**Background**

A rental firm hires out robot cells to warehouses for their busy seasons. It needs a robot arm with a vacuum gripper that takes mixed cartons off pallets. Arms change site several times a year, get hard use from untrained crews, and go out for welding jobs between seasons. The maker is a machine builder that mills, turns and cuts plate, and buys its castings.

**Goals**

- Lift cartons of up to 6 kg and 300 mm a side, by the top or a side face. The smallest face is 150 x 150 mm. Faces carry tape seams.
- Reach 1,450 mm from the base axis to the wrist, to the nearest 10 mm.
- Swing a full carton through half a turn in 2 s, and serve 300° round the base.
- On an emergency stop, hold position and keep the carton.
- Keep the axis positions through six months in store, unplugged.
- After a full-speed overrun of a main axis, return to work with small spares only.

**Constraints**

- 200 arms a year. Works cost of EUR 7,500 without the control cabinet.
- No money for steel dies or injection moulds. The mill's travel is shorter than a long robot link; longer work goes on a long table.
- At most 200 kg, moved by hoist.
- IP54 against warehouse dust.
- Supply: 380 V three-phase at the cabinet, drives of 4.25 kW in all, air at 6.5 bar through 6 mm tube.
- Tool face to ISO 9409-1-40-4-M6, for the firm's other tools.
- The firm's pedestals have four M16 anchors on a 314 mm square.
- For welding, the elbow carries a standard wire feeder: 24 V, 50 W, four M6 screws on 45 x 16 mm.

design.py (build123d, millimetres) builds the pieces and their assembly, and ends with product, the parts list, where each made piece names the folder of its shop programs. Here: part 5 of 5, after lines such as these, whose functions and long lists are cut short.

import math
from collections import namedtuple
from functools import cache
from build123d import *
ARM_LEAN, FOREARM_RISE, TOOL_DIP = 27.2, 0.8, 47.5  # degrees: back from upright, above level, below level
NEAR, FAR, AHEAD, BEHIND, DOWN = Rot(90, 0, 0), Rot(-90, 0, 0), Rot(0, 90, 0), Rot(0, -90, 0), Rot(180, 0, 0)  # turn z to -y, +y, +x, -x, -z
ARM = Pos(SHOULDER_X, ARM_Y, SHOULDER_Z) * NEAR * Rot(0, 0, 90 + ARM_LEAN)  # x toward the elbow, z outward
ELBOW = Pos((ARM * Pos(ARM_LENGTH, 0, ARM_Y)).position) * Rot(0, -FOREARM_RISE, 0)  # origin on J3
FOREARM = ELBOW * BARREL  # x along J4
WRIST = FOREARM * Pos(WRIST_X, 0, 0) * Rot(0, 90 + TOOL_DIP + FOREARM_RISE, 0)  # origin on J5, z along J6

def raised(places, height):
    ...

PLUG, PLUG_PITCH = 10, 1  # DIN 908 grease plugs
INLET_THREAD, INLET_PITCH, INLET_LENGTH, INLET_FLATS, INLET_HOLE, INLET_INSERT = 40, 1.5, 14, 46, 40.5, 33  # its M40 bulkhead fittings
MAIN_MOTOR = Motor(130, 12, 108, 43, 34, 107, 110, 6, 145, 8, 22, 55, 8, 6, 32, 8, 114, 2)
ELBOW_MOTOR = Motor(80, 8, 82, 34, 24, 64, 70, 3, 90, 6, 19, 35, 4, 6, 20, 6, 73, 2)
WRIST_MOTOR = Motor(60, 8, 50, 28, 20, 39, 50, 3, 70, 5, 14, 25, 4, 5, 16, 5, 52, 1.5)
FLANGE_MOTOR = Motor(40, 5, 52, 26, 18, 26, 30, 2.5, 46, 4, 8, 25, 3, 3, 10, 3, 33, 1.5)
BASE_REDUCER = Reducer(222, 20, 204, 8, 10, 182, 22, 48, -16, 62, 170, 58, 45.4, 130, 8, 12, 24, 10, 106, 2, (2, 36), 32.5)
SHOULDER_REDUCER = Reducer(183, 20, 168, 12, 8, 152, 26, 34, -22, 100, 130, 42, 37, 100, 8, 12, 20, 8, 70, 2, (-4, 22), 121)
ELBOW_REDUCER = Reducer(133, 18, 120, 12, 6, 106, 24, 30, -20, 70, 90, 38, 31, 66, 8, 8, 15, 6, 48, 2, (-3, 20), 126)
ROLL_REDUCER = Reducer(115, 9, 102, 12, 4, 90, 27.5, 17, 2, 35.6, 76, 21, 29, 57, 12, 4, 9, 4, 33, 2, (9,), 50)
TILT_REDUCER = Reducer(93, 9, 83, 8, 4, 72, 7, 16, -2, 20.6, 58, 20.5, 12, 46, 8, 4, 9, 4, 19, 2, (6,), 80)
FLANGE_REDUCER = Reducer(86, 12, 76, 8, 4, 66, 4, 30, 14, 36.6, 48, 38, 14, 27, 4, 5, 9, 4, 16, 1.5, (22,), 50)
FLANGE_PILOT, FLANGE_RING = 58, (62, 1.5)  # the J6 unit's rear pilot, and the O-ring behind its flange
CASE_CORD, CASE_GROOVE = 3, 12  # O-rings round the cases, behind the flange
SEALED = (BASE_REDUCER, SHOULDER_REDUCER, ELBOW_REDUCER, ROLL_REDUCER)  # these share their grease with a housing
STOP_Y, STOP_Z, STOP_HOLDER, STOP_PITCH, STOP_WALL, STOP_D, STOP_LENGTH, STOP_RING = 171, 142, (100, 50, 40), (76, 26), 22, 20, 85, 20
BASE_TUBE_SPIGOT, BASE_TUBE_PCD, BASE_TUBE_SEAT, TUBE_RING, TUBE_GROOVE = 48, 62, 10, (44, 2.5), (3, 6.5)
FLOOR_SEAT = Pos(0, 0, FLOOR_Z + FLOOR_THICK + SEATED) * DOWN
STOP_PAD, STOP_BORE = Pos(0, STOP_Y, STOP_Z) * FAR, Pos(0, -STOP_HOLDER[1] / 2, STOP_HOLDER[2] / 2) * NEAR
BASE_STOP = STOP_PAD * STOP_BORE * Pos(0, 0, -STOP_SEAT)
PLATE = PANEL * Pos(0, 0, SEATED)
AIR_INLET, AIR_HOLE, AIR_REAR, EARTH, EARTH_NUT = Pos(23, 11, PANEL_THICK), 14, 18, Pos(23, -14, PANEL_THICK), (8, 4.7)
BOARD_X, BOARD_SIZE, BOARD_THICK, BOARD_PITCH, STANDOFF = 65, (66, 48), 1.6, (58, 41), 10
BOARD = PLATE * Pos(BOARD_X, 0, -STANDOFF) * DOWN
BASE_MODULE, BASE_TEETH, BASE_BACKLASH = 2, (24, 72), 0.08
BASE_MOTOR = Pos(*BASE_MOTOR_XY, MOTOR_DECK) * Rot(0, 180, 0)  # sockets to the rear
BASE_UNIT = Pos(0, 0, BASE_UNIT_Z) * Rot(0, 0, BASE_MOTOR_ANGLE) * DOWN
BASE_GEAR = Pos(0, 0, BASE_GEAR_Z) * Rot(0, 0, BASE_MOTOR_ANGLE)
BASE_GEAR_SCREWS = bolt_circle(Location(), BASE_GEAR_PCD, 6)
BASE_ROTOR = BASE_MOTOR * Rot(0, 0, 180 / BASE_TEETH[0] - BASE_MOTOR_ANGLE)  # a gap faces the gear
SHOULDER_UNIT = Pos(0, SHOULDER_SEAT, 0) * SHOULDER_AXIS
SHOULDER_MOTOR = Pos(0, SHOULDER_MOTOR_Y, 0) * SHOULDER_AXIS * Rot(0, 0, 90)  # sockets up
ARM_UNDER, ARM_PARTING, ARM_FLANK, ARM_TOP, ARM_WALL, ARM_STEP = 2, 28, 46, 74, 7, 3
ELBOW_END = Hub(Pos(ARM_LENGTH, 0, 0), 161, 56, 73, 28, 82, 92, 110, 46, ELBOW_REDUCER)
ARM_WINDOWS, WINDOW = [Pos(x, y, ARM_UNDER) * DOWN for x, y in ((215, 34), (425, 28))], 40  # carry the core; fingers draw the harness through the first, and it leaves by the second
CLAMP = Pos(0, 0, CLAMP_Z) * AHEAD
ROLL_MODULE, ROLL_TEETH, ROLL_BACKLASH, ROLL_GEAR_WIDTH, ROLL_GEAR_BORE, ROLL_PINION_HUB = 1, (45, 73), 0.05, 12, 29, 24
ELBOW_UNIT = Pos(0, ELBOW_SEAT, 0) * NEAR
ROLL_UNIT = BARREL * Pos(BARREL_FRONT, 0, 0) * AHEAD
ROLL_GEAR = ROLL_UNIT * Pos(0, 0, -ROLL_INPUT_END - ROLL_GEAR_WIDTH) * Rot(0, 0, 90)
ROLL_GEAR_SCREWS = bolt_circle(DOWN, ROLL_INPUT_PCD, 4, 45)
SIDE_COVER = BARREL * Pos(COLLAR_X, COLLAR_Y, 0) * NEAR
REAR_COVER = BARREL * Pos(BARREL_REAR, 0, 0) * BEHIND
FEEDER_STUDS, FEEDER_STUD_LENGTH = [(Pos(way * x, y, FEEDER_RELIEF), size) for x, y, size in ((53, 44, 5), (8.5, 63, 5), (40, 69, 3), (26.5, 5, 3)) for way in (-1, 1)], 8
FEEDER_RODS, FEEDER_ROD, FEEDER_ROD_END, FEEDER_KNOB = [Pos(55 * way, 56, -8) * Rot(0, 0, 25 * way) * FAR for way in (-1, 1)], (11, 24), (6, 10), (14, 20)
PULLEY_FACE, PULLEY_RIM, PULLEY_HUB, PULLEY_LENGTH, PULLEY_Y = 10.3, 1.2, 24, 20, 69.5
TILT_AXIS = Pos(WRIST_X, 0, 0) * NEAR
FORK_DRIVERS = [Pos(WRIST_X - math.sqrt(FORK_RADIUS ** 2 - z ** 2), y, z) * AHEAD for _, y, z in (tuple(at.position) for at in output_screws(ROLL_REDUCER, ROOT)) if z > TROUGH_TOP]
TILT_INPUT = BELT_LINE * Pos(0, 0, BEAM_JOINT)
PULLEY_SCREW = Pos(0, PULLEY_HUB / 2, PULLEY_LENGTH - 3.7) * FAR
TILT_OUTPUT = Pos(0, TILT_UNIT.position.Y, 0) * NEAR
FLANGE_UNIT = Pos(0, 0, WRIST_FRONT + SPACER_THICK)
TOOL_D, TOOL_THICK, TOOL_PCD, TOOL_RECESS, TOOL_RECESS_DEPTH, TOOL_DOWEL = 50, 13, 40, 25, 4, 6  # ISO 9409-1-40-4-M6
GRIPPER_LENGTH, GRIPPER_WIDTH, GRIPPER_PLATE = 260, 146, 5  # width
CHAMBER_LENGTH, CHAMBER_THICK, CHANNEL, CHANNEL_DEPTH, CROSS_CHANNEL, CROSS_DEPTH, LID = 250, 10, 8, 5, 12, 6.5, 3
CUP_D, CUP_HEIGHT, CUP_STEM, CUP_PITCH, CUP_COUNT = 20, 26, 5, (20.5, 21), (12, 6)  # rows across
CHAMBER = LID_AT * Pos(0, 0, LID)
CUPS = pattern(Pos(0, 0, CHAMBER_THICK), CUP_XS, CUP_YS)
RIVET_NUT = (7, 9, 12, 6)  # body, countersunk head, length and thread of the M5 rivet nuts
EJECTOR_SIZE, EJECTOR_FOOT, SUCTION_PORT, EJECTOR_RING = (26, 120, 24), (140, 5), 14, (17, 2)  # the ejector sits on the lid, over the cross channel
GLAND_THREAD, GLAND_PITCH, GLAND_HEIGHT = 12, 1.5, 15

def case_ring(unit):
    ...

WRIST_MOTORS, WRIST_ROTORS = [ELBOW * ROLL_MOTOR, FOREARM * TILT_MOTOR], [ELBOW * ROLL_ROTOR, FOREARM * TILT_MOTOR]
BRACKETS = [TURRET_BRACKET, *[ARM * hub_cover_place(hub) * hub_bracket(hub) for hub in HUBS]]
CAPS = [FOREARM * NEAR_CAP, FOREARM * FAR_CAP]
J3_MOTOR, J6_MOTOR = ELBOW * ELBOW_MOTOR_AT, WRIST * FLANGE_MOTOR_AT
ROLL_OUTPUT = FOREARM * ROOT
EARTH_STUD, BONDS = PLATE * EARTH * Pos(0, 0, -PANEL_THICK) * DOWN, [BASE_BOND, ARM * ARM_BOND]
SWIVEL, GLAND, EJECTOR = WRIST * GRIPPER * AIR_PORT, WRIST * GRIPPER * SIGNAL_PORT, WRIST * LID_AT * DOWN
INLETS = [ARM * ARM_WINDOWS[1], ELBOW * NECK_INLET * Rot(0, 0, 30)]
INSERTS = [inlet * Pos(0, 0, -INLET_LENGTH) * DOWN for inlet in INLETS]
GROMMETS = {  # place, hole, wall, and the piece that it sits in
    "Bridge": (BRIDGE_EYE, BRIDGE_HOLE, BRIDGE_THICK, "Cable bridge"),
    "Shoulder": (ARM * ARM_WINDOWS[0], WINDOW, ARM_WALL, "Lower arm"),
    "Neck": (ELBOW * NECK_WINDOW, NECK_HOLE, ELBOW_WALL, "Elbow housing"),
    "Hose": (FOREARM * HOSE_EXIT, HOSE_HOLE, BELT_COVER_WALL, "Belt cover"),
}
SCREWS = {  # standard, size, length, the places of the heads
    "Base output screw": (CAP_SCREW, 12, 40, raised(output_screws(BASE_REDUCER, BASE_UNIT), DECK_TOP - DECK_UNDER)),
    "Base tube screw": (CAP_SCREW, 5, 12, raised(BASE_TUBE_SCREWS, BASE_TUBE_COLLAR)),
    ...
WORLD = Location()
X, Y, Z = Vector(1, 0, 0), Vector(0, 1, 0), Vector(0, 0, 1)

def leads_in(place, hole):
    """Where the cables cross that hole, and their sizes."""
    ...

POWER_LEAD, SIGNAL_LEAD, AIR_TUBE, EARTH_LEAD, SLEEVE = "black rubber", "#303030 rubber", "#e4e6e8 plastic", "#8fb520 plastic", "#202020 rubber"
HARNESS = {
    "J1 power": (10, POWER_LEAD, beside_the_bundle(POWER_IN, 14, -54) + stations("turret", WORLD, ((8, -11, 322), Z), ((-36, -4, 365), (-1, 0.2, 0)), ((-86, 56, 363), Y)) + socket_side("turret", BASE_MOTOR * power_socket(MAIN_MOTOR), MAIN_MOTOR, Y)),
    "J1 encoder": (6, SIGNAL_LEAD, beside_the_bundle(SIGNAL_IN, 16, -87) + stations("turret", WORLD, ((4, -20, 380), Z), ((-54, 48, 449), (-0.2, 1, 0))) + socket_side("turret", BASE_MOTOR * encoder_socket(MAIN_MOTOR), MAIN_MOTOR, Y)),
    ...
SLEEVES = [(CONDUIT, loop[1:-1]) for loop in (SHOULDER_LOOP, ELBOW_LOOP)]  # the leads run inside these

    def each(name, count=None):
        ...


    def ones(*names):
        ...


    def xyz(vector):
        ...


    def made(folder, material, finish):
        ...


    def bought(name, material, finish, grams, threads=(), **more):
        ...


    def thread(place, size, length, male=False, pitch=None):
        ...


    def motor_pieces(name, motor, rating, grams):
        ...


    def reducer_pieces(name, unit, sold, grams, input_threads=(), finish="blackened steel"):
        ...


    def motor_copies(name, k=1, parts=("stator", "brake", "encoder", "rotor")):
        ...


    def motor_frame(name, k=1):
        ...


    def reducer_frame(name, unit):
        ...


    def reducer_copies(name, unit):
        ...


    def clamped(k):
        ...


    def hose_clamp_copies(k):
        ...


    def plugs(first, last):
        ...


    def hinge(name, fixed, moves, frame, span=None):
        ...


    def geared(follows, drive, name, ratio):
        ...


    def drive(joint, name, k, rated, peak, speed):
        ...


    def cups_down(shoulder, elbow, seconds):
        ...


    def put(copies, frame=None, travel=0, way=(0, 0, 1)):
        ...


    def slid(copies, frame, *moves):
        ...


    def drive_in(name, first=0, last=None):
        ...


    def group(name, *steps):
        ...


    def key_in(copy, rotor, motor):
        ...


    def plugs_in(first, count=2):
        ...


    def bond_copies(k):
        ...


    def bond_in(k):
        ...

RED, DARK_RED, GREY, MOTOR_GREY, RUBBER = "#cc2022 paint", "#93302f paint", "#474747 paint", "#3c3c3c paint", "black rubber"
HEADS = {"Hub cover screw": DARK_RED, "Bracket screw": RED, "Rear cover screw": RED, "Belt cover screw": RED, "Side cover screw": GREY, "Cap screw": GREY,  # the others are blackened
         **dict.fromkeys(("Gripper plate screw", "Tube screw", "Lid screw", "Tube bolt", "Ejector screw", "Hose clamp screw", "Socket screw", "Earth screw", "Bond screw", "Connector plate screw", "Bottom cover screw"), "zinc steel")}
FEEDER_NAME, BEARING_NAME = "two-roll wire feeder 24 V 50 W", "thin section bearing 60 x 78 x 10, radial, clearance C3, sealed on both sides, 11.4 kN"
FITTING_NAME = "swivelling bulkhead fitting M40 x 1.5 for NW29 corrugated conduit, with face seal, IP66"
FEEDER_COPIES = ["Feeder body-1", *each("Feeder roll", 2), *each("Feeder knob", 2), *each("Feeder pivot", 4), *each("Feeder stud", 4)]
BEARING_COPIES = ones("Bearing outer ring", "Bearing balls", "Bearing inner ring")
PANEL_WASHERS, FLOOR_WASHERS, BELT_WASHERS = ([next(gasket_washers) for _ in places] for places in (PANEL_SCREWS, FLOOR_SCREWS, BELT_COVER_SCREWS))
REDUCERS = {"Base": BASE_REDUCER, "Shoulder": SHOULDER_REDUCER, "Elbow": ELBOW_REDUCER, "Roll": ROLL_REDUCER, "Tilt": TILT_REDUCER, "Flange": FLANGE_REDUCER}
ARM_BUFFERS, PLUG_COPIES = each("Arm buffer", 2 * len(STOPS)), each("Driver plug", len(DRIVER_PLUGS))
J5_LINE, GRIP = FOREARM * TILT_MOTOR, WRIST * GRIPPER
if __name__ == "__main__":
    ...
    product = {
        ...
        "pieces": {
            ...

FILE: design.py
            "Clamp bracket": made("clamp_bracket", "mild steel S235", RED),
            "Saddle clamp": made("saddle_clamp", "PA12", "#20242c plastic"),
            "Harness clamp": made("harness_clamp", "PA12", "#20242c plastic"),
            "Conduit swivel": made("conduit_swivel", "PA12", "#20242c plastic"),
            "Side cover": made("side_cover", "PA12", "#505050 paint"),
            "Rear cover": made("rear_cover", "PA12", RED),
            "Side gasket": made("side_gasket", "foam", "#303030 foam"),
            "Rear gasket": made("rear_gasket", "foam", "#a81e1e foam"),
            "Belt gasket": made("belt_gasket", "rubber NBR", RUBBER),
            "Motor plate": made("motor_plate", "mild steel S235", "zinc steel"),
            "Wrist cap": made("wrist_cap", "aluminium 6061-T6", GREY),
            "Trunnion": made("trunnion", "steel C45", "bright steel"),
            "Cable cartridge": made("cable_cartridge", "PA12", "white plastic"),
            "Cable hub": made("cable_hub", "PA12", "white plastic"),
            "Motor flange": made("motor_flange", "aluminium 6061-T6", GREY),
            "Tool flange": made("tool_flange", "steel C45", "nickel"),
            "Adapter": made("adapter", "steel C45", "brass"),
            "Gripper plate": made("gripper_plate", "aluminium 6061-T6", "#1c1c1c paint"),
            "Gripper tube": made("gripper_tube", "aluminium 6063-T6", "aluminium"),
            "Chamber lid": made("chamber_lid", "aluminium 5052-H32", "white paint"),
            "Chamber gasket": made("chamber_gasket", "silicone", "white plastic"),
            "Vacuum chamber": made("vacuum_chamber", "aluminium 6061-T6", "white paint"),
            **motor_pieces("Main", MAIN_MOTOR, "1.5 kW 7.2 N m, 3500 rpm at most", 8500),
            **motor_pieces("Elbow", ELBOW_MOTOR, "750 W 2.4 N m, 5000 rpm at most", 3400),
            **motor_pieces("Wrist", WRIST_MOTOR, "200 W 0.64 N m, 6000 rpm at most", 1300),
            **motor_pieces("Flange", FLANGE_MOTOR, "100 W 0.32 N m, 6000 rpm at most", 650),
            **reducer_pieces("Base", BASE_REDUCER, "hollow cycloidal reducer size 50C", (4400, 9000, 1050, 75), [thread(at, 6, 12) for at in BASE_GEAR_SCREWS]),
            **reducer_pieces("Shoulder", SHOULDER_REDUCER, "cycloidal reducer size 60N", (3400, 4760, 540, 100)),
            **reducer_pieces("Elbow", ELBOW_REDUCER, "cycloidal reducer size 25N", (1520, 1870, 270, 70)),
            **reducer_pieces("Roll", ROLL_REDUCER, "hollow strain wave reducer size 25", (1400, 540, 115, 45), [thread(at, 3, 5.5) for at in raised(ROLL_GEAR_SCREWS, -ROLL_GEAR_WIDTH)]),
            **reducer_pieces("Tilt", TILT_REDUCER, "strain wave reducer size 20, closed, with a sealed input shaft", (500, 415, 35, 34)),
            **reducer_pieces("Flange", FLANGE_REDUCER, "strain wave reducer size 17", (400, 270, 95, 35), finish=MOTOR_GREY),
            **{f"{name} key": bought(f"parallel key DIN6885 A {m.key} x {m.key} x {m.key_length}, steel C45", "steel C45", "bright steel", round(0.0075 * m.key ** 2 * m.key_length, 1))
               for name, m in (("Main", MAIN_MOTOR), ("Elbow", ELBOW_MOTOR), ("Wrist", WRIST_MOTOR), ("Flange", FLANGE_MOTOR))},
            **{f"{name} motor ring": {"bought": f"ORING {m.ring}x{m.cord}"} for name, m in (("Main", MAIN_MOTOR), ("Elbow", ELBOW_MOTOR), ("Roll", WRIST_MOTOR), ("Flange", FLANGE_MOTOR))},
            **{f"{name} case ring": {"bought": f"ORING {case_ring(unit)}x{CASE_CORD}"} for name, unit in zip(REDUCERS, SEALED)},
            **{f"{name} output ring": {"bought": f"ORING {unit.ring}x{unit.cord}"} for name, unit in REDUCERS.items()},
            **{f"{name} dowel": {"bought": f"ISO2338 {unit.dowel}x{2 * unit.dowel}"} for name, unit in REDUCERS.items()},
            "Flange case ring": {"bought": "ORING {}x{}".format(*FLANGE_RING)},
            "Base tube ring": {"bought": "ORING {}x{}".format(*TUBE_RING)},
            "Base seal": bought("rotary shaft seal 45 x 62 x 8, type A, nbr", "rubber on a steel ring", RUBBER, 20),
            "Roll seal": bought("rotary shaft seal 28 x 40 x 7, type A, nbr", "rubber on a steel ring", RUBBER, 8),

            "Grease plug": bought("screw plug DIN908 M10x1, steel, hexagon socket 5", "mild steel S235", "zinc steel", 7.3, [thread(WORLD, PLUG, 8, True, PLUG_PITCH)]),
            "Plug washer": bought("sealing ring DIN7603 10 x 13.5 x 1.5", "copper", "copper", 0.8),
            "Base pinion washer": bought("washer DIN440 M8, 28 x 3", "mild steel S235", "zinc steel", 13),
            "Roll pinion washer": bought("washer DIN440 M5, 18 x 2", "mild steel S235", "zinc steel", 3.6),
            "Flange input washer": bought("large washer M3, 12 x 1.5", "mild steel S235", "zinc steel", 1.2),
            "Bearing outer ring": bought(BEARING_NAME, "bearing steel", "ground steel", 48.6),
            "Bearing inner ring": bought(BEARING_NAME, "bearing steel", "ground steel", 42.7),
            "Bearing balls": bought(BEARING_NAME, "steel balls in a brass cage", "brass", 11.9),
            "Pulley": bought("timing pulley HTD 3M, 32 teeth, 9 mm belt, bore 14, keyway", "aluminium 6061", "aluminium", 24, [thread(PULLEY_SCREW, 4, (PULLEY_HUB - WRIST_MOTOR.shaft) / 2)]),
            "Belt": bought("timing belt round-tooth 3 mm, 9 wide, endless, 480 long, 160 teeth", "rubber", RUBBER, 9.5),
            "Stop pin": {"bought": f"ISO2338 {STOP_D}x{STOP_LENGTH}"},
            "Base buffer": bought("polyurethane buffer ring 90 Shore A, 19.5 x 24 x 20", "polyurethane rubber", RUBBER, 3.5),
            "Arm buffer": bought("self-adhesive polyurethane pad 90 Shore A, 20 x 12 x 2", "polyurethane rubber", RUBBER, 0.6),
            **{f"{name} grommet": bought(f"{'split multi-hole' if leads_in(at, hole) else 'blanking'} grommet for a {hole} mm hole, {wall} mm panel", "rubber", RUBBER, round(hole ** 2 * (wall + 4) / 1200, 1))
               for name, (at, hole, wall, _) in GROMMETS.items()},
            "Cable duct": bought("moulded rubber elbow hose, 90 degrees, 25 bore, 4 wall, legs cut to 85 and 42", "rubber", RUBBER, 48),
            "Rim bung": bought("split multi-hole sealing insert for a 36 mm bore, 8 long, 12 leads", "rubber", RUBBER, 6.6),
            **dict.fromkeys(("Arm insert", "Neck insert"), bought("split multi-hole sealing insert for a 33 mm bore, 8 long, 11 leads", "rubber", RUBBER, 5.1)),
            "Ribbon grip": bought("slit rubber cable plug, 8 x 14", "rubber", RUBBER, 0.6),
            "Ribbon coupler": bought("terminal block with plug connectors, round leads to flat cables, 2 x 6 poles, 250 V 4 A", "brass contacts in PA6", "#202020 plastic", 11),
            "Hose clamp": bought("twin saddle for a 6 mm tube and a 5 mm lead", "PA6", "#202020 plastic", 5),
            "Driver plug": bought("tapered rubber plug for an 8 mm hole, 6 long", "rubber", RUBBER, 0.4),
            "Bridge seal": bought("self-adhesive closed-cell foam ring 49 x 58 x 17", "foam", "#303030 foam", 1.5),
            "Conduit fitting": bought(FITTING_NAME, "PA6", "#202020 plastic", 25, [thread(WORLD, INLET_THREAD, INLET_LENGTH, True, INLET_PITCH)]),
            "Fitting swivel": bought(FITTING_NAME, "PA6", "#202020 plastic", 23),
            "Fitting nut": bought("lock nut M40 x 1.5", "PA6", "#202020 plastic", 4.6, [thread(DOWN, INLET_THREAD, INLET_LENGTH - ARM_WALL, pitch=INLET_PITCH)]),
            "Power socket": bought("bayonet panel socket, flange 63.5 x 63.5, 48 pins, 500 V 13 A, sealed", "aluminium", "#4a4f45 paint", 150),
            "Signal socket": bought("bayonet panel socket, flange 50 x 50, 55 pins, 60 V 5 A, sealed", "aluminium", "#4a4f45 paint", 80),
            "Air union": bought("push-in bulkhead union M14x1, 6 mm tube, 10 bar", "brass", "nickel", 24, [thread(WORLD, AIR_HOLE, AIR_REAR, True, 1)]),
            "Union nut": bought("panel nut M14x1", "brass", "nickel", 3, [thread(DOWN, AIR_HOLE, 4, pitch=1)]),
            "Earth washer": {"bought": "ISO7089 M5"},
            "Earth nut": {"bought": "ISO4032 M5", "finish": "zinc steel"},
            "Earth terminal": bought("crimp ring terminal M5, bent 90 degrees, 1.5-2.5 mm2", "copper, tinned", "tin", 1),
            "Slot washer": {"bought": "ISO7089 M5"},
            "Gasket washer": {"bought": "ISO7089 M4"},
            "Standoff": bought("brass hexagon pillar, 10 long, tapped M3 at both ends", "brass", "brass", 1.6, [thread(DOWN, 3, STANDOFF / 2), thread(Pos(0, 0, STANDOFF), 3, STANDOFF / 2)]),
            "Feeder body": bought(FEEDER_NAME, "aluminium", MOTOR_GREY, 1400, [*[thread(at, size, FEEDER_STUD_LENGTH + 2) for at, size in FEEDER_STUDS], *[thread(at, *FEEDER_ROD_END, True) for at in raised(FEEDER_RODS, FEEDER_ROD[1] + FEEDER_ROD_END[1])]]),
            "Feeder roll": bought(FEEDER_NAME, "steel", "#f4f4f4 paint", 52),
            "Feeder knob": bought(FEEDER_NAME, "PA6", "#c42024 plastic", 4, [thread(DOWN, FEEDER_ROD_END[0], FEEDER_ROD_END[1] + 2)]),
            "Feeder pivot": bought(FEEDER_NAME, "steel", "#f4f4f4 paint", 2, [thread(WORLD, FEEDER_STUDS[0][1], FEEDER_STUD_LENGTH, True)]),
            "Feeder stud": bought(FEEDER_NAME, "steel", "zinc steel", 0.7, [thread(WORLD, FEEDER_STUDS[-1][1], FEEDER_STUD_LENGTH, True)]),
            "Tool dowel": {"bought": f"ISO2338 {TOOL_DOWEL}x{2 * TOOL_DOWEL}"},
            "Tube nut": bought("blind rivet nut M5, countersunk head, sheet 1.5-4, steel", "zinc steel", "zinc steel", 1.7, [thread(Pos(0, 0, RIVET_NUT[3] - RIVET_NUT[2]), 5, RIVET_NUT[3])]),
            "Hose swivel": bought("push-in bulkhead elbow M14x1, swivelling, 6 mm tube, 10 bar and vacuum", "brass", "nickel", 30, [thread(WORLD, AIR_HOLE, GRIPPER_PLATE + 7, True, 1)]),
            "Cable gland": bought("cable gland M12 x 1.5, for leads of 3 to 6.5 mm, IP68", "PA6", "#d0d2d4 plastic", 3.4, [thread(WORLD, GLAND_THREAD, 8, True, GLAND_PITCH)]),
            "Ejector": bought("three-stage vacuum ejector, flange mounted, draws 360 Nl/min on 105 Nl/min at 6 bar, with supply and blow-off valves, silencer and vacuum switch, 24 V 3 W", "aluminium", "#e4e6e8 plastic", 190),
            "Ejector ring": {"bought": "ORING {}x{}".format(*EJECTOR_RING)},
            "Gauge plug": bought("screw plug M5 with sealing collar", "brass", "#2c5a2c paint", 2, [thread(WORLD, 5, 4, True)]),
            "Suction cup": bought("bellows suction cup 20 mm, 2.5 folds, nitrile, M5 male with a check valve that shuts at 6 Nl/min, 11 N", "rubber NBR on a brass stem", "#1f4a18 plastic", 4, [thread(WORLD, 5, CUP_STEM, True)]),
            **{name: {"bought": f"{standard} M{size}x{length}", "finish": HEADS.get(name, "blackened steel")} for name, (standard, size, length, _) in SCREWS.items()},
        },
        "bodies": {
            "base": ["Base-1"],
            "turret": [*ones("Turret", "Base case ring", "Base case screw", "Base seal", "Cable bridge", "Bridge grommet", "Bridge seal", "Rim bung", "Main motor screw", "Shoulder case ring", "Shoulder case screw"), *reducer_frame("Base", BASE_REDUCER), *reducer_frame("Shoulder", SHOULDER_REDUCER),
                       *motor_frame("Main", 1), *motor_frame("Main", 2), *each("Main motor ring", 2), *plugs(0, 4), *hose_clamp_copies(0)],
            "base input": ones("Base reducer input", "Base gear", "Base gear screw"),
            "base rotor": ones("Main motor rotor", "Main key", "Base pinion", "Base pinion washer", "Base pinion screw"),
            "shoulder rotor": ["Main motor rotor-2", "Main key-2", *ones("Shoulder reducer input", "Shoulder input screw")],
            "arm": [*ones("Lower arm", "Shoulder reducer output", "Shoulder output ring", "Shoulder output screw", "Elbow reducer output", "Elbow output ring", "Elbow output screw", "Shoulder cover", "Elbow cover", "Hub cover screw", "Blanking screw", "Arm pad blanking screw"),
                    *ones("Shoulder stop", "Elbow stop", "Arm stop screw", "Shoulder grommet", "Conduit fitting", "Fitting swivel", "Fitting nut", "Arm insert", "Shoulder dowel", "Elbow dowel"),
                    *ARM_BUFFERS, *plugs(9, 11), *bond_copies(1), *hose_clamp_copies(1), *hose_clamp_copies(2)],
            "elbow housing": [*ones("Elbow housing", "Elbow case ring", "Elbow case screw", "Elbow motor ring", "Elbow motor screw", "Neck grommet", "Neck insert", "Side cover", "Side cover screw", "Rear cover",
                                    "Rear cover screw", "Feeder screw", "Roll case screw", "Roll case ring", "Roll seal", "Roll motor ring", "Side gasket", "Rear gasket", "Pad blanking screw"), *reducer_frame("Elbow", ELBOW_REDUCER), *reducer_frame("Roll", ROLL_REDUCER),
                              *motor_frame("Elbow"), *motor_frame("Wrist", 1), *each("Wrist motor screw")[:4], *plugs(4, 8), *FEEDER_COPIES, "Conduit fitting-2", "Fitting swivel-2", "Fitting nut-2"],
            "elbow rotor": ones("Elbow motor rotor", "Elbow key", "Elbow reducer input", "Elbow input screw"),
            "roll input": ones("Roll reducer input", "Roll gear", "Roll gear screw"),
            "roll rotor": ones("Wrist motor rotor", "Wrist key", "Roll pinion", "Roll pinion washer", "Roll pinion screw"),
            "forearm": [*ones("Forearm", "Roll reducer output", "Roll output screw", "Forearm cable tube", "Cable duct", "Belt gasket", "Belt cover", "Belt cover screw", "Hose grommet", "Motor plate", "Motor plate screw", "Belt",
                              "Tilt case screw", "Bearing outer ring", "Bearing balls", "Cable cartridge", "Cap screw", "Roll output ring", "Roll dowel", "Ribbon grip", "Ribbon coupler", "Coupler screw", "Hose clamp", "Hose clamp screw"), *PLUG_COPIES,
                        *reducer_frame("Tilt", TILT_REDUCER), *motor_frame("Wrist", 2), *each("Wrist motor screw")[4:], *each("Wrist cap", 2), *each("Slot washer", 4), *BELT_WASHERS],
            "tilt rotor": ["Wrist motor rotor-2", "Wrist key-2", "Pulley-1", "Pulley screw-1"],
            "tilt input": ["Tilt reducer input-1", "Wrist key-3", "Pulley-2", "Pulley screw-2"],
            "wrist": [*ones("Wrist body", "Tilt reducer output", "Tilt output screw", "Trunnion", "Trunnion screw", "Bearing inner ring", "Motor flange", "Flange motor screw", "Flange case screw"),
                      *ones("Tilt output ring", "Tilt dowel", "Flange case ring", "Flange motor ring", "Cable hub", "Cable hub screw"), "Ribbon grip-2", *reducer_frame("Flange", FLANGE_REDUCER), *motor_frame("Flange")],
            "flange rotor": ones("Flange motor rotor", "Flange key", "Flange reducer input", "Flange input washer", "Flange input screw"),
            "gripper": [*ones("Flange reducer output", "Tool flange", "Tool flange screw", "Tool dowel", "Adapter", "Adapter screw", "Gripper plate", "Gripper plate screw", "Tube bolt", "Tube screw", "Chamber lid", "Lid screw",
                              "Chamber gasket", "Vacuum chamber", "Hose swivel", "Cable gland", "Ejector", "Ejector ring", "Ejector screw", "Gauge plug", "Flange output ring", "Flange dowel"),
                        "Union nut-2", *each("Gripper tube", 2), *each("Tube nut", 4), *each("Suction cup", len(CUPS))],
        },
        "joins": [["Base seal-1", "Turret-1", "press"], ["Roll seal-1", "Elbow housing-1", "press"], ["Bearing inner ring-1", "Trunnion-1", "press"], ["Tool dowel-1", "Tool flange-1", "press"],
                  ["Cable duct-1", "Forearm cable tube-1", "press"], ["Cable duct-1", "Forearm-1", "press"], ["Arm insert-1", "Conduit fitting-1", "press"], ["Neck insert-1", "Conduit fitting-2", "press"],
                  ["Ribbon grip-1", "Cable cartridge-1", "press"], ["Ribbon grip-2", "Cable hub-1", "press"], *[[f"{name} grommet-1", f"{wall}-1", "press"] for name, (*_, wall) in GROMMETS.items()],
                  ["Bridge seal-1", "Cable bridge-1", "glue"], ["Rim bung-1", "Turret-1", "press"], *[[plug, "Forearm-1", "press"] for plug in PLUG_COPIES],
                  *[[f"{name} dowel-1", f"{link}-1", "press"] for name, link in zip(REDUCERS, ("Base", "Lower arm", "Lower arm", "Forearm", "Wrist body", "Tool flange"))],
                  ["Stop pin-1", "Stop holder-1", "press"], ["Base buffer-1", "Stop pin-1", "press"], *[[pad, ones("Shoulder stop", "Elbow stop")[k // 2], "glue"] for k, pad in enumerate(ARM_BUFFERS)],
                  *[[rivet, f"Gripper tube-{k % 2 + 1}", "crimp"] for k, rivet in enumerate(each("Tube nut", 4))]],
        # The ranges are the controller's; the buffers of J1, J2 and J3 stand about 1 degree beyond them, and a crushed stop still keeps the links apart.
        # J3 folds until the wrist nears the shoulder's hub, and J2 reaches below the foot from a pedestal.
        # With this gripper the controller holds J5 to 97 degrees above straight and 127 below, where the bare wrist goes to 140
        "joints": [
            hinge("base", "base", "turret", WORLD, [-260, 80]),
            hinge("base input", "turret", "base input", BASE_GEAR),
            hinge("base rotor", "turret", "base rotor", BASE_MOTOR * DOWN),
            hinge("shoulder", "turret", "arm", SHOULDER_UNIT, [-191, 59]),
            hinge("shoulder rotor", "turret", "shoulder rotor", SHOULDER_MOTOR),
            hinge("elbow", "arm", "elbow housing", ELBOW * ELBOW_UNIT, [-56, 204]),
            hinge("elbow rotor", "elbow housing", "elbow rotor", J3_MOTOR),
            hinge("roll", "elbow housing", "forearm", ELBOW * ROLL_UNIT, [-165, 165]),
            hinge("roll input", "elbow housing", "roll input", ELBOW * ROLL_GEAR),
            hinge("roll rotor", "elbow housing", "roll rotor", WRIST_MOTORS[0]),
            hinge("tilt", "forearm", "wrist", FOREARM * TILT_AXIS, [TOOL_DIP + FOREARM_RISE - 140, TOOL_DIP + FOREARM_RISE + 140]),
            hinge("tilt input", "forearm", "tilt input", FOREARM * TILT_INPUT * DOWN),
            hinge("tilt rotor", "forearm", "tilt rotor", J5_LINE * DOWN),
            hinge("flange", "wrist", "gripper", WRIST * FLANGE_UNIT, [-350, 350]),
            hinge("flange rotor", "wrist", "flange rotor", J6_MOTOR),
        ],
        "couples": [
            geared("base input", "base", "Base", -BASE_REDUCER.ratio),
            {"follows": "base rotor", "drive": "base input", "ratio": -BASE_TEETH[1] / BASE_TEETH[0], "between": ones("Base pinion", "Base gear")},
            geared("shoulder rotor", "shoulder", "Shoulder", SHOULDER_REDUCER.ratio),
            geared("elbow rotor", "elbow", "Elbow", -ELBOW_REDUCER.ratio),
            geared("roll input", "roll", "Roll", -ROLL_REDUCER.ratio),
            {"follows": "roll rotor", "drive": "roll input", "ratio": -ROLL_TEETH[1] / ROLL_TEETH[0], "between": ones("Roll pinion", "Roll gear")},
            geared("tilt input", "tilt", "Tilt", -TILT_REDUCER.ratio),
            {"follows": "tilt rotor", "drive": "tilt input", "between": each("Pulley", 2), "belt": "Belt-1"},
            geared("flange rotor", "flange", "Flange", -FLANGE_REDUCER.ratio),
        ],
        # The speeds and peaks are what the drives can reach; J1's servo driver is set to 120 degrees a second, for its stop and for the cups, and those of J2 and J3 to 90 degrees a second and to 800 and 300 N m, for their stops
        "drives": [drive("base", "Main", 1, 490, 1225, 200), drive("shoulder", "Main", 2, 600, 1500, 165), drive("elbow", "Elbow", 1, 240, 610, 200),
                   drive("roll", "Wrist", 1, 39, 98, 430), drive("tilt", "Wrist", 2, 34, 74, 430), drive("flange", "Flange", 1, 11, 33, 630)],
        "tools": [{"on": "Vacuum chamber-1", "at": xyz(WRIST * CHAMBER * Pos(0, 0, CHAMBER_THICK + CUP_HEIGHT)), "payload_kg": 6}],
        # The cabinet (380 V, three phases) is left out; its leads end at the two sockets, the air union and the outer nut of the earth stud.
        # Rails, by the power socket (13 A a pin, 25 A for seconds): six fused 230 V servo drivers behind a transformer; 24 V 5 A for the brakes alone, which take 3.2 A; 24 V 10 A for the feeder.
        # Rails, by the signal socket: buffered 24 V 2.5 A for the gripper; 5 V 1 A for the encoders; 3.6 V 0.2 mA from the battery board, which keeps the encoders counting. Air at 6.5 bar.
        # J1, J2: drivers 1 and 2, 8 A rated and 24 A peak, brake outputs 0.9 A: their power cables (4 x 1.5 mm2 and a brake pair) and encoder cables.
        # J3: driver 3, 4 A and 12 A, brake output 0.5 A: its power cable (4 x 0.75 mm2 and a brake pair) and encoder cable.
        # J4, J5: drivers 4 and 5, 1.6 A and 5 A; J6: driver 6, 1.1 A and 3.3 A; brake outputs 0.3 A: each motor's power cable (4 x 0.5 mm2 and a brake pair) and encoder cable.
        # Each motor's thermal protector is wired to its own encoder, which reports it to the driver with the position.
        # Feeder (2.1 A): a 4 A output with a soft start, by its lead from the power socket. With the motors' 36 cores and 6 screens it takes 44 of that socket's 48 pins.
        # Ejector (0.125 A): two 0.5 A valve outputs and the vacuum switch's input, by its lead from the signal socket; air by the 6 mm tube.
        # Every lead runs unbroken from the connector plate to the keyed plug on its own unit; J6's end at the ribbon coupler, and go on as two flat cables of 6 x 0.25 mm2, 9 wide.
        # Earth: 2.5 mm2 leads go from under the stud's head to screws in bare faces of the base and the lower arm; a core in each power cable takes its motor's frame and the link that it is bolted to.
        # Stop: the two-channel stop buttons on cabinet and pendant drop the drives' contactors and the 24 V of brakes and feeder; the vacuum stays on.
        "cables": [{"d": d, "finish": finish, "through": [[body, xyz(point), xyz(way)] for body, point, way in path]} for d, finish, path in [*HARNESS.values(), *[(d, SLEEVE, path) for d, path in SLEEVES]]],
        # The leads are drawn through tubes, conduits and duct before their plugs are crimped, and go into their slit grommets before the covers close.
        # The base's earth lead hangs out of the window until the connector plate is wired. In service a J2 or J3 motor comes out with its input gear on its shaft.
        "order": [
            group("base reducer", put(reducer_copies("Base", BASE_REDUCER)), put("Base gear-1", WORLD, 20), drive_in("Base gear screw"), put("Base case ring-1", WORLD, 70), put("Base output ring-1", BASE_UNIT, 10)),
            group("turret", put("Turret-1"), put("Base seal-1", WORLD, 20), put("@base reducer", BASE_UNIT, 80), drive_in("Base case screw")),
            group("base tube", put("Base cable tube-1"), put("Base tube ring-1", WORLD, 185)),
            group("foot", put("Base-1"), put("Base dowel-1", WORLD, 15), put("@turret", WORLD, 100), drive_in("Base output screw"), put("@base tube", BASE_UNIT, 295), drive_in("Base tube screw"),
                  drive_in("Deck blanking screw"), *bond_in(0), put("Bottom gasket-1", FLOOR_SEAT, 15), put(FLOOR_WASHERS, FLOOR_SEAT, 10), put("Bottom cover-1", FLOOR_SEAT, 15), drive_in("Bottom cover screw")),
            put("@foot"), *plugs_in(0), *plugs_in(8, 1), put("Rim bung-1", WORLD, 15),
            group("base stop", put("Stop holder-1"), put("Stop pin-1", BASE_STOP, 55), put("Base buffer-1", BASE_STOP, 25)), put("@base stop", STOP_PAD, 30), drive_in("Stop holder screw"),
            group("base motor", put(motor_copies("Main", 1)), key_in("Main key-1", BASE_ROTOR, MAIN_MOTOR), put("Main motor ring-1", BASE_MOTOR, 60), put("Base pinion-1", BASE_MOTOR, 55),
                  put("Base pinion washer-1", BASE_MOTOR, 10), drive_in("Base pinion screw")),
            group("bridge", put("Cable bridge-1"), put("Bridge grommet-1", WORLD, 10), put("Bridge seal-1", WORLD, 10, -Z)),
            put("@base motor", WORLD, 250), put("@bridge", WORLD, 230), drive_in("Main motor screw", 0, 4),
            group("shoulder reducer", put(reducer_copies("Shoulder", SHOULDER_REDUCER)), put("Shoulder case ring-1", SHOULDER_UNIT, 70, -Z), put("Shoulder output ring-1", SHOULDER_UNIT, 10)),
            put("@shoulder reducer", SHOULDER_UNIT, 120), drive_in("Shoulder case screw"), *plugs_in(2),
            group("shoulder motor", put(motor_copies("Main", 2)), key_in("Main key-2", SHOULDER_MOTOR, MAIN_MOTOR), put("Main motor ring-2", SHOULDER_MOTOR, 60)),
            put("@shoulder motor", SHOULDER_MOTOR, 70, -Z), drive_in("Main motor screw", 4), drive_in("Shoulder input screw"),
            group("arm fitting", put(ones("Conduit fitting", "Fitting swivel")), put("Arm insert-1", INSERTS[0], 12)),
            group("arm", put("Lower arm-1"), put("Shoulder dowel-1", ARM, 15, -Z), put("Elbow dowel-1", ARM, 15, -Z),
                  drive_in("Blanking screw"), drive_in("Arm pad blanking screw"), put(ones("Shoulder stop", "Elbow stop"), ARM, 15, -Z), drive_in("Arm stop screw"), put(ARM_BUFFERS, ARM, 15, -Z), *bond_in(1), *plugs_in(9),
                  put("Shoulder grommet-1", ARM, 15, -Z), slid("Fitting nut-1", ARM, (0, 0, 25), ELBOW_END.at.position - ARM_WINDOWS[1].position, (0, 0, 50)), put("@arm fitting", INLETS[0], 20)),
            put("@arm", ARM, 30), drive_in("Shoulder output screw"),
            group("elbow reducer", put(reducer_copies("Elbow", ELBOW_REDUCER)), put("Elbow case ring-1", ARM, 70, -Z), put("Elbow output ring-1", ARM, 10)),
            group("elbow motor", put(motor_copies("Elbow")), key_in("Elbow key-1", J3_MOTOR, ELBOW_MOTOR), put("Elbow motor ring-1", J3_MOTOR, 45)),
            group("roll reducer", put(reducer_copies("Roll", ROLL_REDUCER)), put("Roll gear-1", FOREARM, 20, -X), drive_in("Roll gear screw"),
                  put("Roll case ring-1", FOREARM, 45, -X), put("Roll output ring-1", ROLL_OUTPUT, 10)),
            group("roll motor", put(motor_copies("Wrist", 1)), key_in("Wrist key-1", WRIST_ROTORS[0], WRIST_MOTOR), put("Roll motor ring-1", FOREARM, 30, X), put("Roll pinion-1", FOREARM, 30, X),
                  put("Roll pinion washer-1", FOREARM, 10, X), drive_in("Roll pinion screw")),
            group("neck fitting", put(["Conduit fitting-2", "Fitting swivel-2"]), put("Neck insert-1", INSERTS[1], 12)),
            group("elbow", put("Elbow housing-1"), slid("Fitting nut-2", ELBOW, (0, -32, 0), (10, 0, 25), (0, 0, 94), (-110, 0, 0)), put("@neck fitting", INLETS[1], 20),
                  put("@elbow reducer", ARM, 120), drive_in("Elbow case screw"), *plugs_in(4), put("@elbow motor", ARM, 50, -Z), drive_in("Elbow motor screw"), drive_in("Elbow input screw"),
                  put("Roll seal-1", FOREARM, 100, -X), put("@roll reducer", FOREARM, 60, X), drive_in("Roll case screw"), put("@roll motor", FOREARM, 130, -X), drive_in("Wrist motor screw", 0, 4),
                  *plugs_in(6), put("Neck grommet-1", ELBOW, 15, Y), drive_in("Pad blanking screw")),
            put("@elbow", ARM, 30, -Z), drive_in("Elbow output screw"),
            group("forearm", put("Forearm-1"), put("Roll dowel-1", ROLL_OUTPUT, 30, -Z), put("Ribbon coupler-1", FOREARM, 150, Y), put(each("Coupler screw"), FOREARM, 150, Y)),
            put("@forearm", FOREARM, 30, X), slid("Forearm cable tube-1", FOREARM, (106, 0, 0), (0, 0, -110)), put(each("Roll output screw"), ROLL_OUTPUT, 460),
            slid("Cable duct-1", FOREARM, (7, 0, -7), (0, 0, -110)), put(PLUG_COPIES[:len(FORK_DRIVERS)], ROLL_OUTPUT, 170), slid(PLUG_COPIES[len(FORK_DRIVERS):], FOREARM, (-12, 0, 0), (0, 0, -110)),
            group("tilt reducer", put(reducer_copies("Tilt", TILT_REDUCER)), put("Tilt output ring-1", WRIST * TILT_OUTPUT, 10)),
            group("wrist body", put("Wrist body-1"), put("Tilt dowel-1", WRIST * TILT_OUTPUT, 15, -Z)),
            put("@wrist body", WRIST, 130), put("@tilt reducer", FOREARM, 40, Y), drive_in("Tilt case screw"), drive_in("Tilt output screw"),
            group("trunnion", put("Trunnion-1"), put(BEARING_COPIES, FOREARM, 25, Y)), put("@trunnion", FOREARM, 50, -Y), drive_in("Trunnion screw"),
            group("flange drive", put(motor_copies("Flange")), key_in("Flange key-1", J6_MOTOR, FLANGE_MOTOR), put("Flange motor ring-1", WRIST, 30), put("Motor flange-1", WRIST, 35), drive_in("Flange motor screw")),
            group("flange reducer", put(reducer_copies("Flange", FLANGE_REDUCER)), put("Flange case ring-1", WRIST, 15, -Z), put("Flange output ring-1", WRIST, 10)),
            put("@flange drive", WRIST, 120), put("@flange reducer", WRIST, 30), drive_in("Flange case screw"), put("Flange input washer-1", WRIST, 35), put("Flange input screw-1", WRIST, 40),
            group("tool flange", put("Tool flange-1"), put("Tool dowel-1", WRIST, 15), put("Flange dowel-1", WRIST, 15, -Z)), put("@tool flange", WRIST, 10), drive_in("Tool flange screw"),
            group("tilt motor", put(motor_copies("Wrist", 2)), key_in("Wrist key-2", J5_LINE, WRIST_MOTOR), put("Motor plate-1", J5_LINE, 30), drive_in("Wrist motor screw", 4), put("Pulley-1", J5_LINE, 25), drive_in("Pulley screw", 0, 1)),
            slid("@tilt motor", J5_LINE, (-4.5, 0, 0), (0, 0, 110)), key_in("Wrist key-3", FOREARM * TILT_INPUT, WRIST_MOTOR), put("Pulley-2", J5_LINE, 25), drive_in("Pulley screw", 1),
            {"put": ["Belt-1"], "in_place": "wound"},  # it is endless: laid on with the motor slid in, which is then drawn back
            put(each("Slot washer", 4), J5_LINE, 5), drive_in("Motor plate screw"),
            group("belt cover", put("Belt cover-1"), put("Hose grommet-1", FOREARM, 15, Y), put("Hose clamp-1", FOREARM, 10, Y), drive_in("Hose clamp screw")),
            put("Belt gasket-1", FOREARM, 40, Y), put(BELT_WASHERS, FOREARM, 5, Y), put("@belt cover", FOREARM, 40, Y), drive_in("Belt cover screw"),
            put("Cable hub-1", CAPS[0], 35), drive_in("Cable hub screw"), put("Cable cartridge-1", CAPS[0], 30), put(each("Ribbon grip", 2), CAPS[0], 25),
            put("Wrist cap-1", CAPS[0], 10), drive_in("Cap screw", 0, 3), put("Wrist cap-2", CAPS[1], 10), drive_in("Cap screw", 3),
            group("connector plate", put("Connector plate-1"), put(ones("Power socket", "Signal socket"), PLATE, 25), drive_in("Socket screw"), put("Air union-1", PLATE, 25), put("Union nut-1", PLATE, 25, -Z),
                  *[put(copy, EARTH_STUD, 15) for copy in (*each("Earth terminal", 2), "Earth washer-1")], drive_in("Earth screw"),
                  *[put(copy, PLATE, 20) for copy in ("Earth nut-1", "Earth washer-4", "Earth washer-5", "Earth nut-2")],
                  put(each("Standoff", 4), BOARD, 10), drive_in("Standoff screw"), put("Battery board-1", BOARD, 10), drive_in("Board screw")),
            put("Plate gasket-1", PLATE, 10), put(PANEL_WASHERS, PLATE, 5), put("@connector plate", PLATE, 45), drive_in("Connector plate screw"),
            put("Side gasket-1", ELBOW * SIDE_COVER, 10), put("Side cover-1", ELBOW * SIDE_COVER, 10), drive_in("Side cover screw"),
            put("Rear gasket-1", ELBOW * REAR_COVER, 20), put("Rear cover-1", ELBOW * REAR_COVER, 20), drive_in("Rear cover screw"),
            put(FEEDER_COPIES, ELBOW, 10), drive_in("Feeder screw"), put(ones("Shoulder cover", "Elbow cover"), ARM, 20), drive_in("Hub cover screw"),
            *[step for k, at in enumerate(BRACKETS) for step in (
                group(f"hose clamp {k + 1}", put(f"Clamp bracket-{k + 1}"), *[put(copy, at * CLAMP, 40) for copy in clamped(k)], drive_in("Clamp screw", 2 * k, 2 * k + 2)),
                put(f"@hose clamp {k + 1}", at, 30), drive_in("Bracket screw", 2 * k, 2 * k + 2))],
            group("suction head", put("Vacuum chamber-1"), put("Chamber gasket-1", GRIP, 5, -Z), put("Chamber lid-1", GRIP, 5, -Z), drive_in("Lid screw"), put(each("Gripper tube", 2), GRIP, 10, -Z), put(each("Tube screw"), GRIP, 55, -Z),
                  put(each("Suction cup", len(CUPS)), GRIP, 8), put("Gauge plug-1", GRIP, 8, X), put(each("Tube nut", 4), GRIP, 15, -Z),
                  put("Ejector ring-1", EJECTOR, 5), put("Ejector-1", EJECTOR, 10), drive_in("Ejector screw")),
            group("gripper plate", put("Gripper plate-1"), put("Hose swivel-1", GRIP, 15, -Z), put("Union nut-2", GRIP, 15), put("Cable gland-1", GLAND, 12)),
            put("Adapter-1", GRIP, 12), drive_in("Adapter screw"), put("@gripper plate", GRIP, 10), drive_in("Gripper plate screw"),
            put("@suction head", GRIP, 20), drive_in("Tube bolt"),
        ],
        "show": [cups_down(-62, 22, 1.2), cups_down(-72, 20, 0.6), cups_down(-42, 20, 0.8), {"move": {"base": -180, "flange": 90}, "seconds": 1.9}, cups_down(-62, 22, 0.7),
                 {"move": {"base": -60, "shoulder": -15, "elbow": 10, "roll": 70, "tilt": 20, "flange": -60}, "seconds": 1.2}, {"move": {"base": 0, "shoulder": 0, "elbow": 0, "roll": 0, "tilt": 0, "flange": 0}, "seconds": 0.9}],
        "stands": False,
        "mounted": ["Base-1"],  # on four M16 anchors, inside a guarded cell
        # IP54 is to be tested at base, motors, sockets, gearboxes, elbow and forearm; the lower arm misses it, as an open duct with only jacketed leads in it
        # With half the cups off the carton, these draw 216 of the ejector's 360 Nl/min and shut; the rest hold 400 N at 0.6 bar. With no carton all stay open, and the switch, set to 0.4 bar, tells it
        "spec": {"grams": 165000, "volts": 380, "watts": 4250, "ip": 54, "mates": [["Tool flange-1", "PCD 40"], ["Base-1", "holes 314"]],
                 "flows": [{"of": "air", "bar": 0.6, "in": xyz(WRIST * CHAMBER * CUPS[0] * Pos(0, 0, CUP_HEIGHT - 4)), "out": xyz(EJECTOR * Pos(0, 0, 4)), "bore": 2}]},
    }
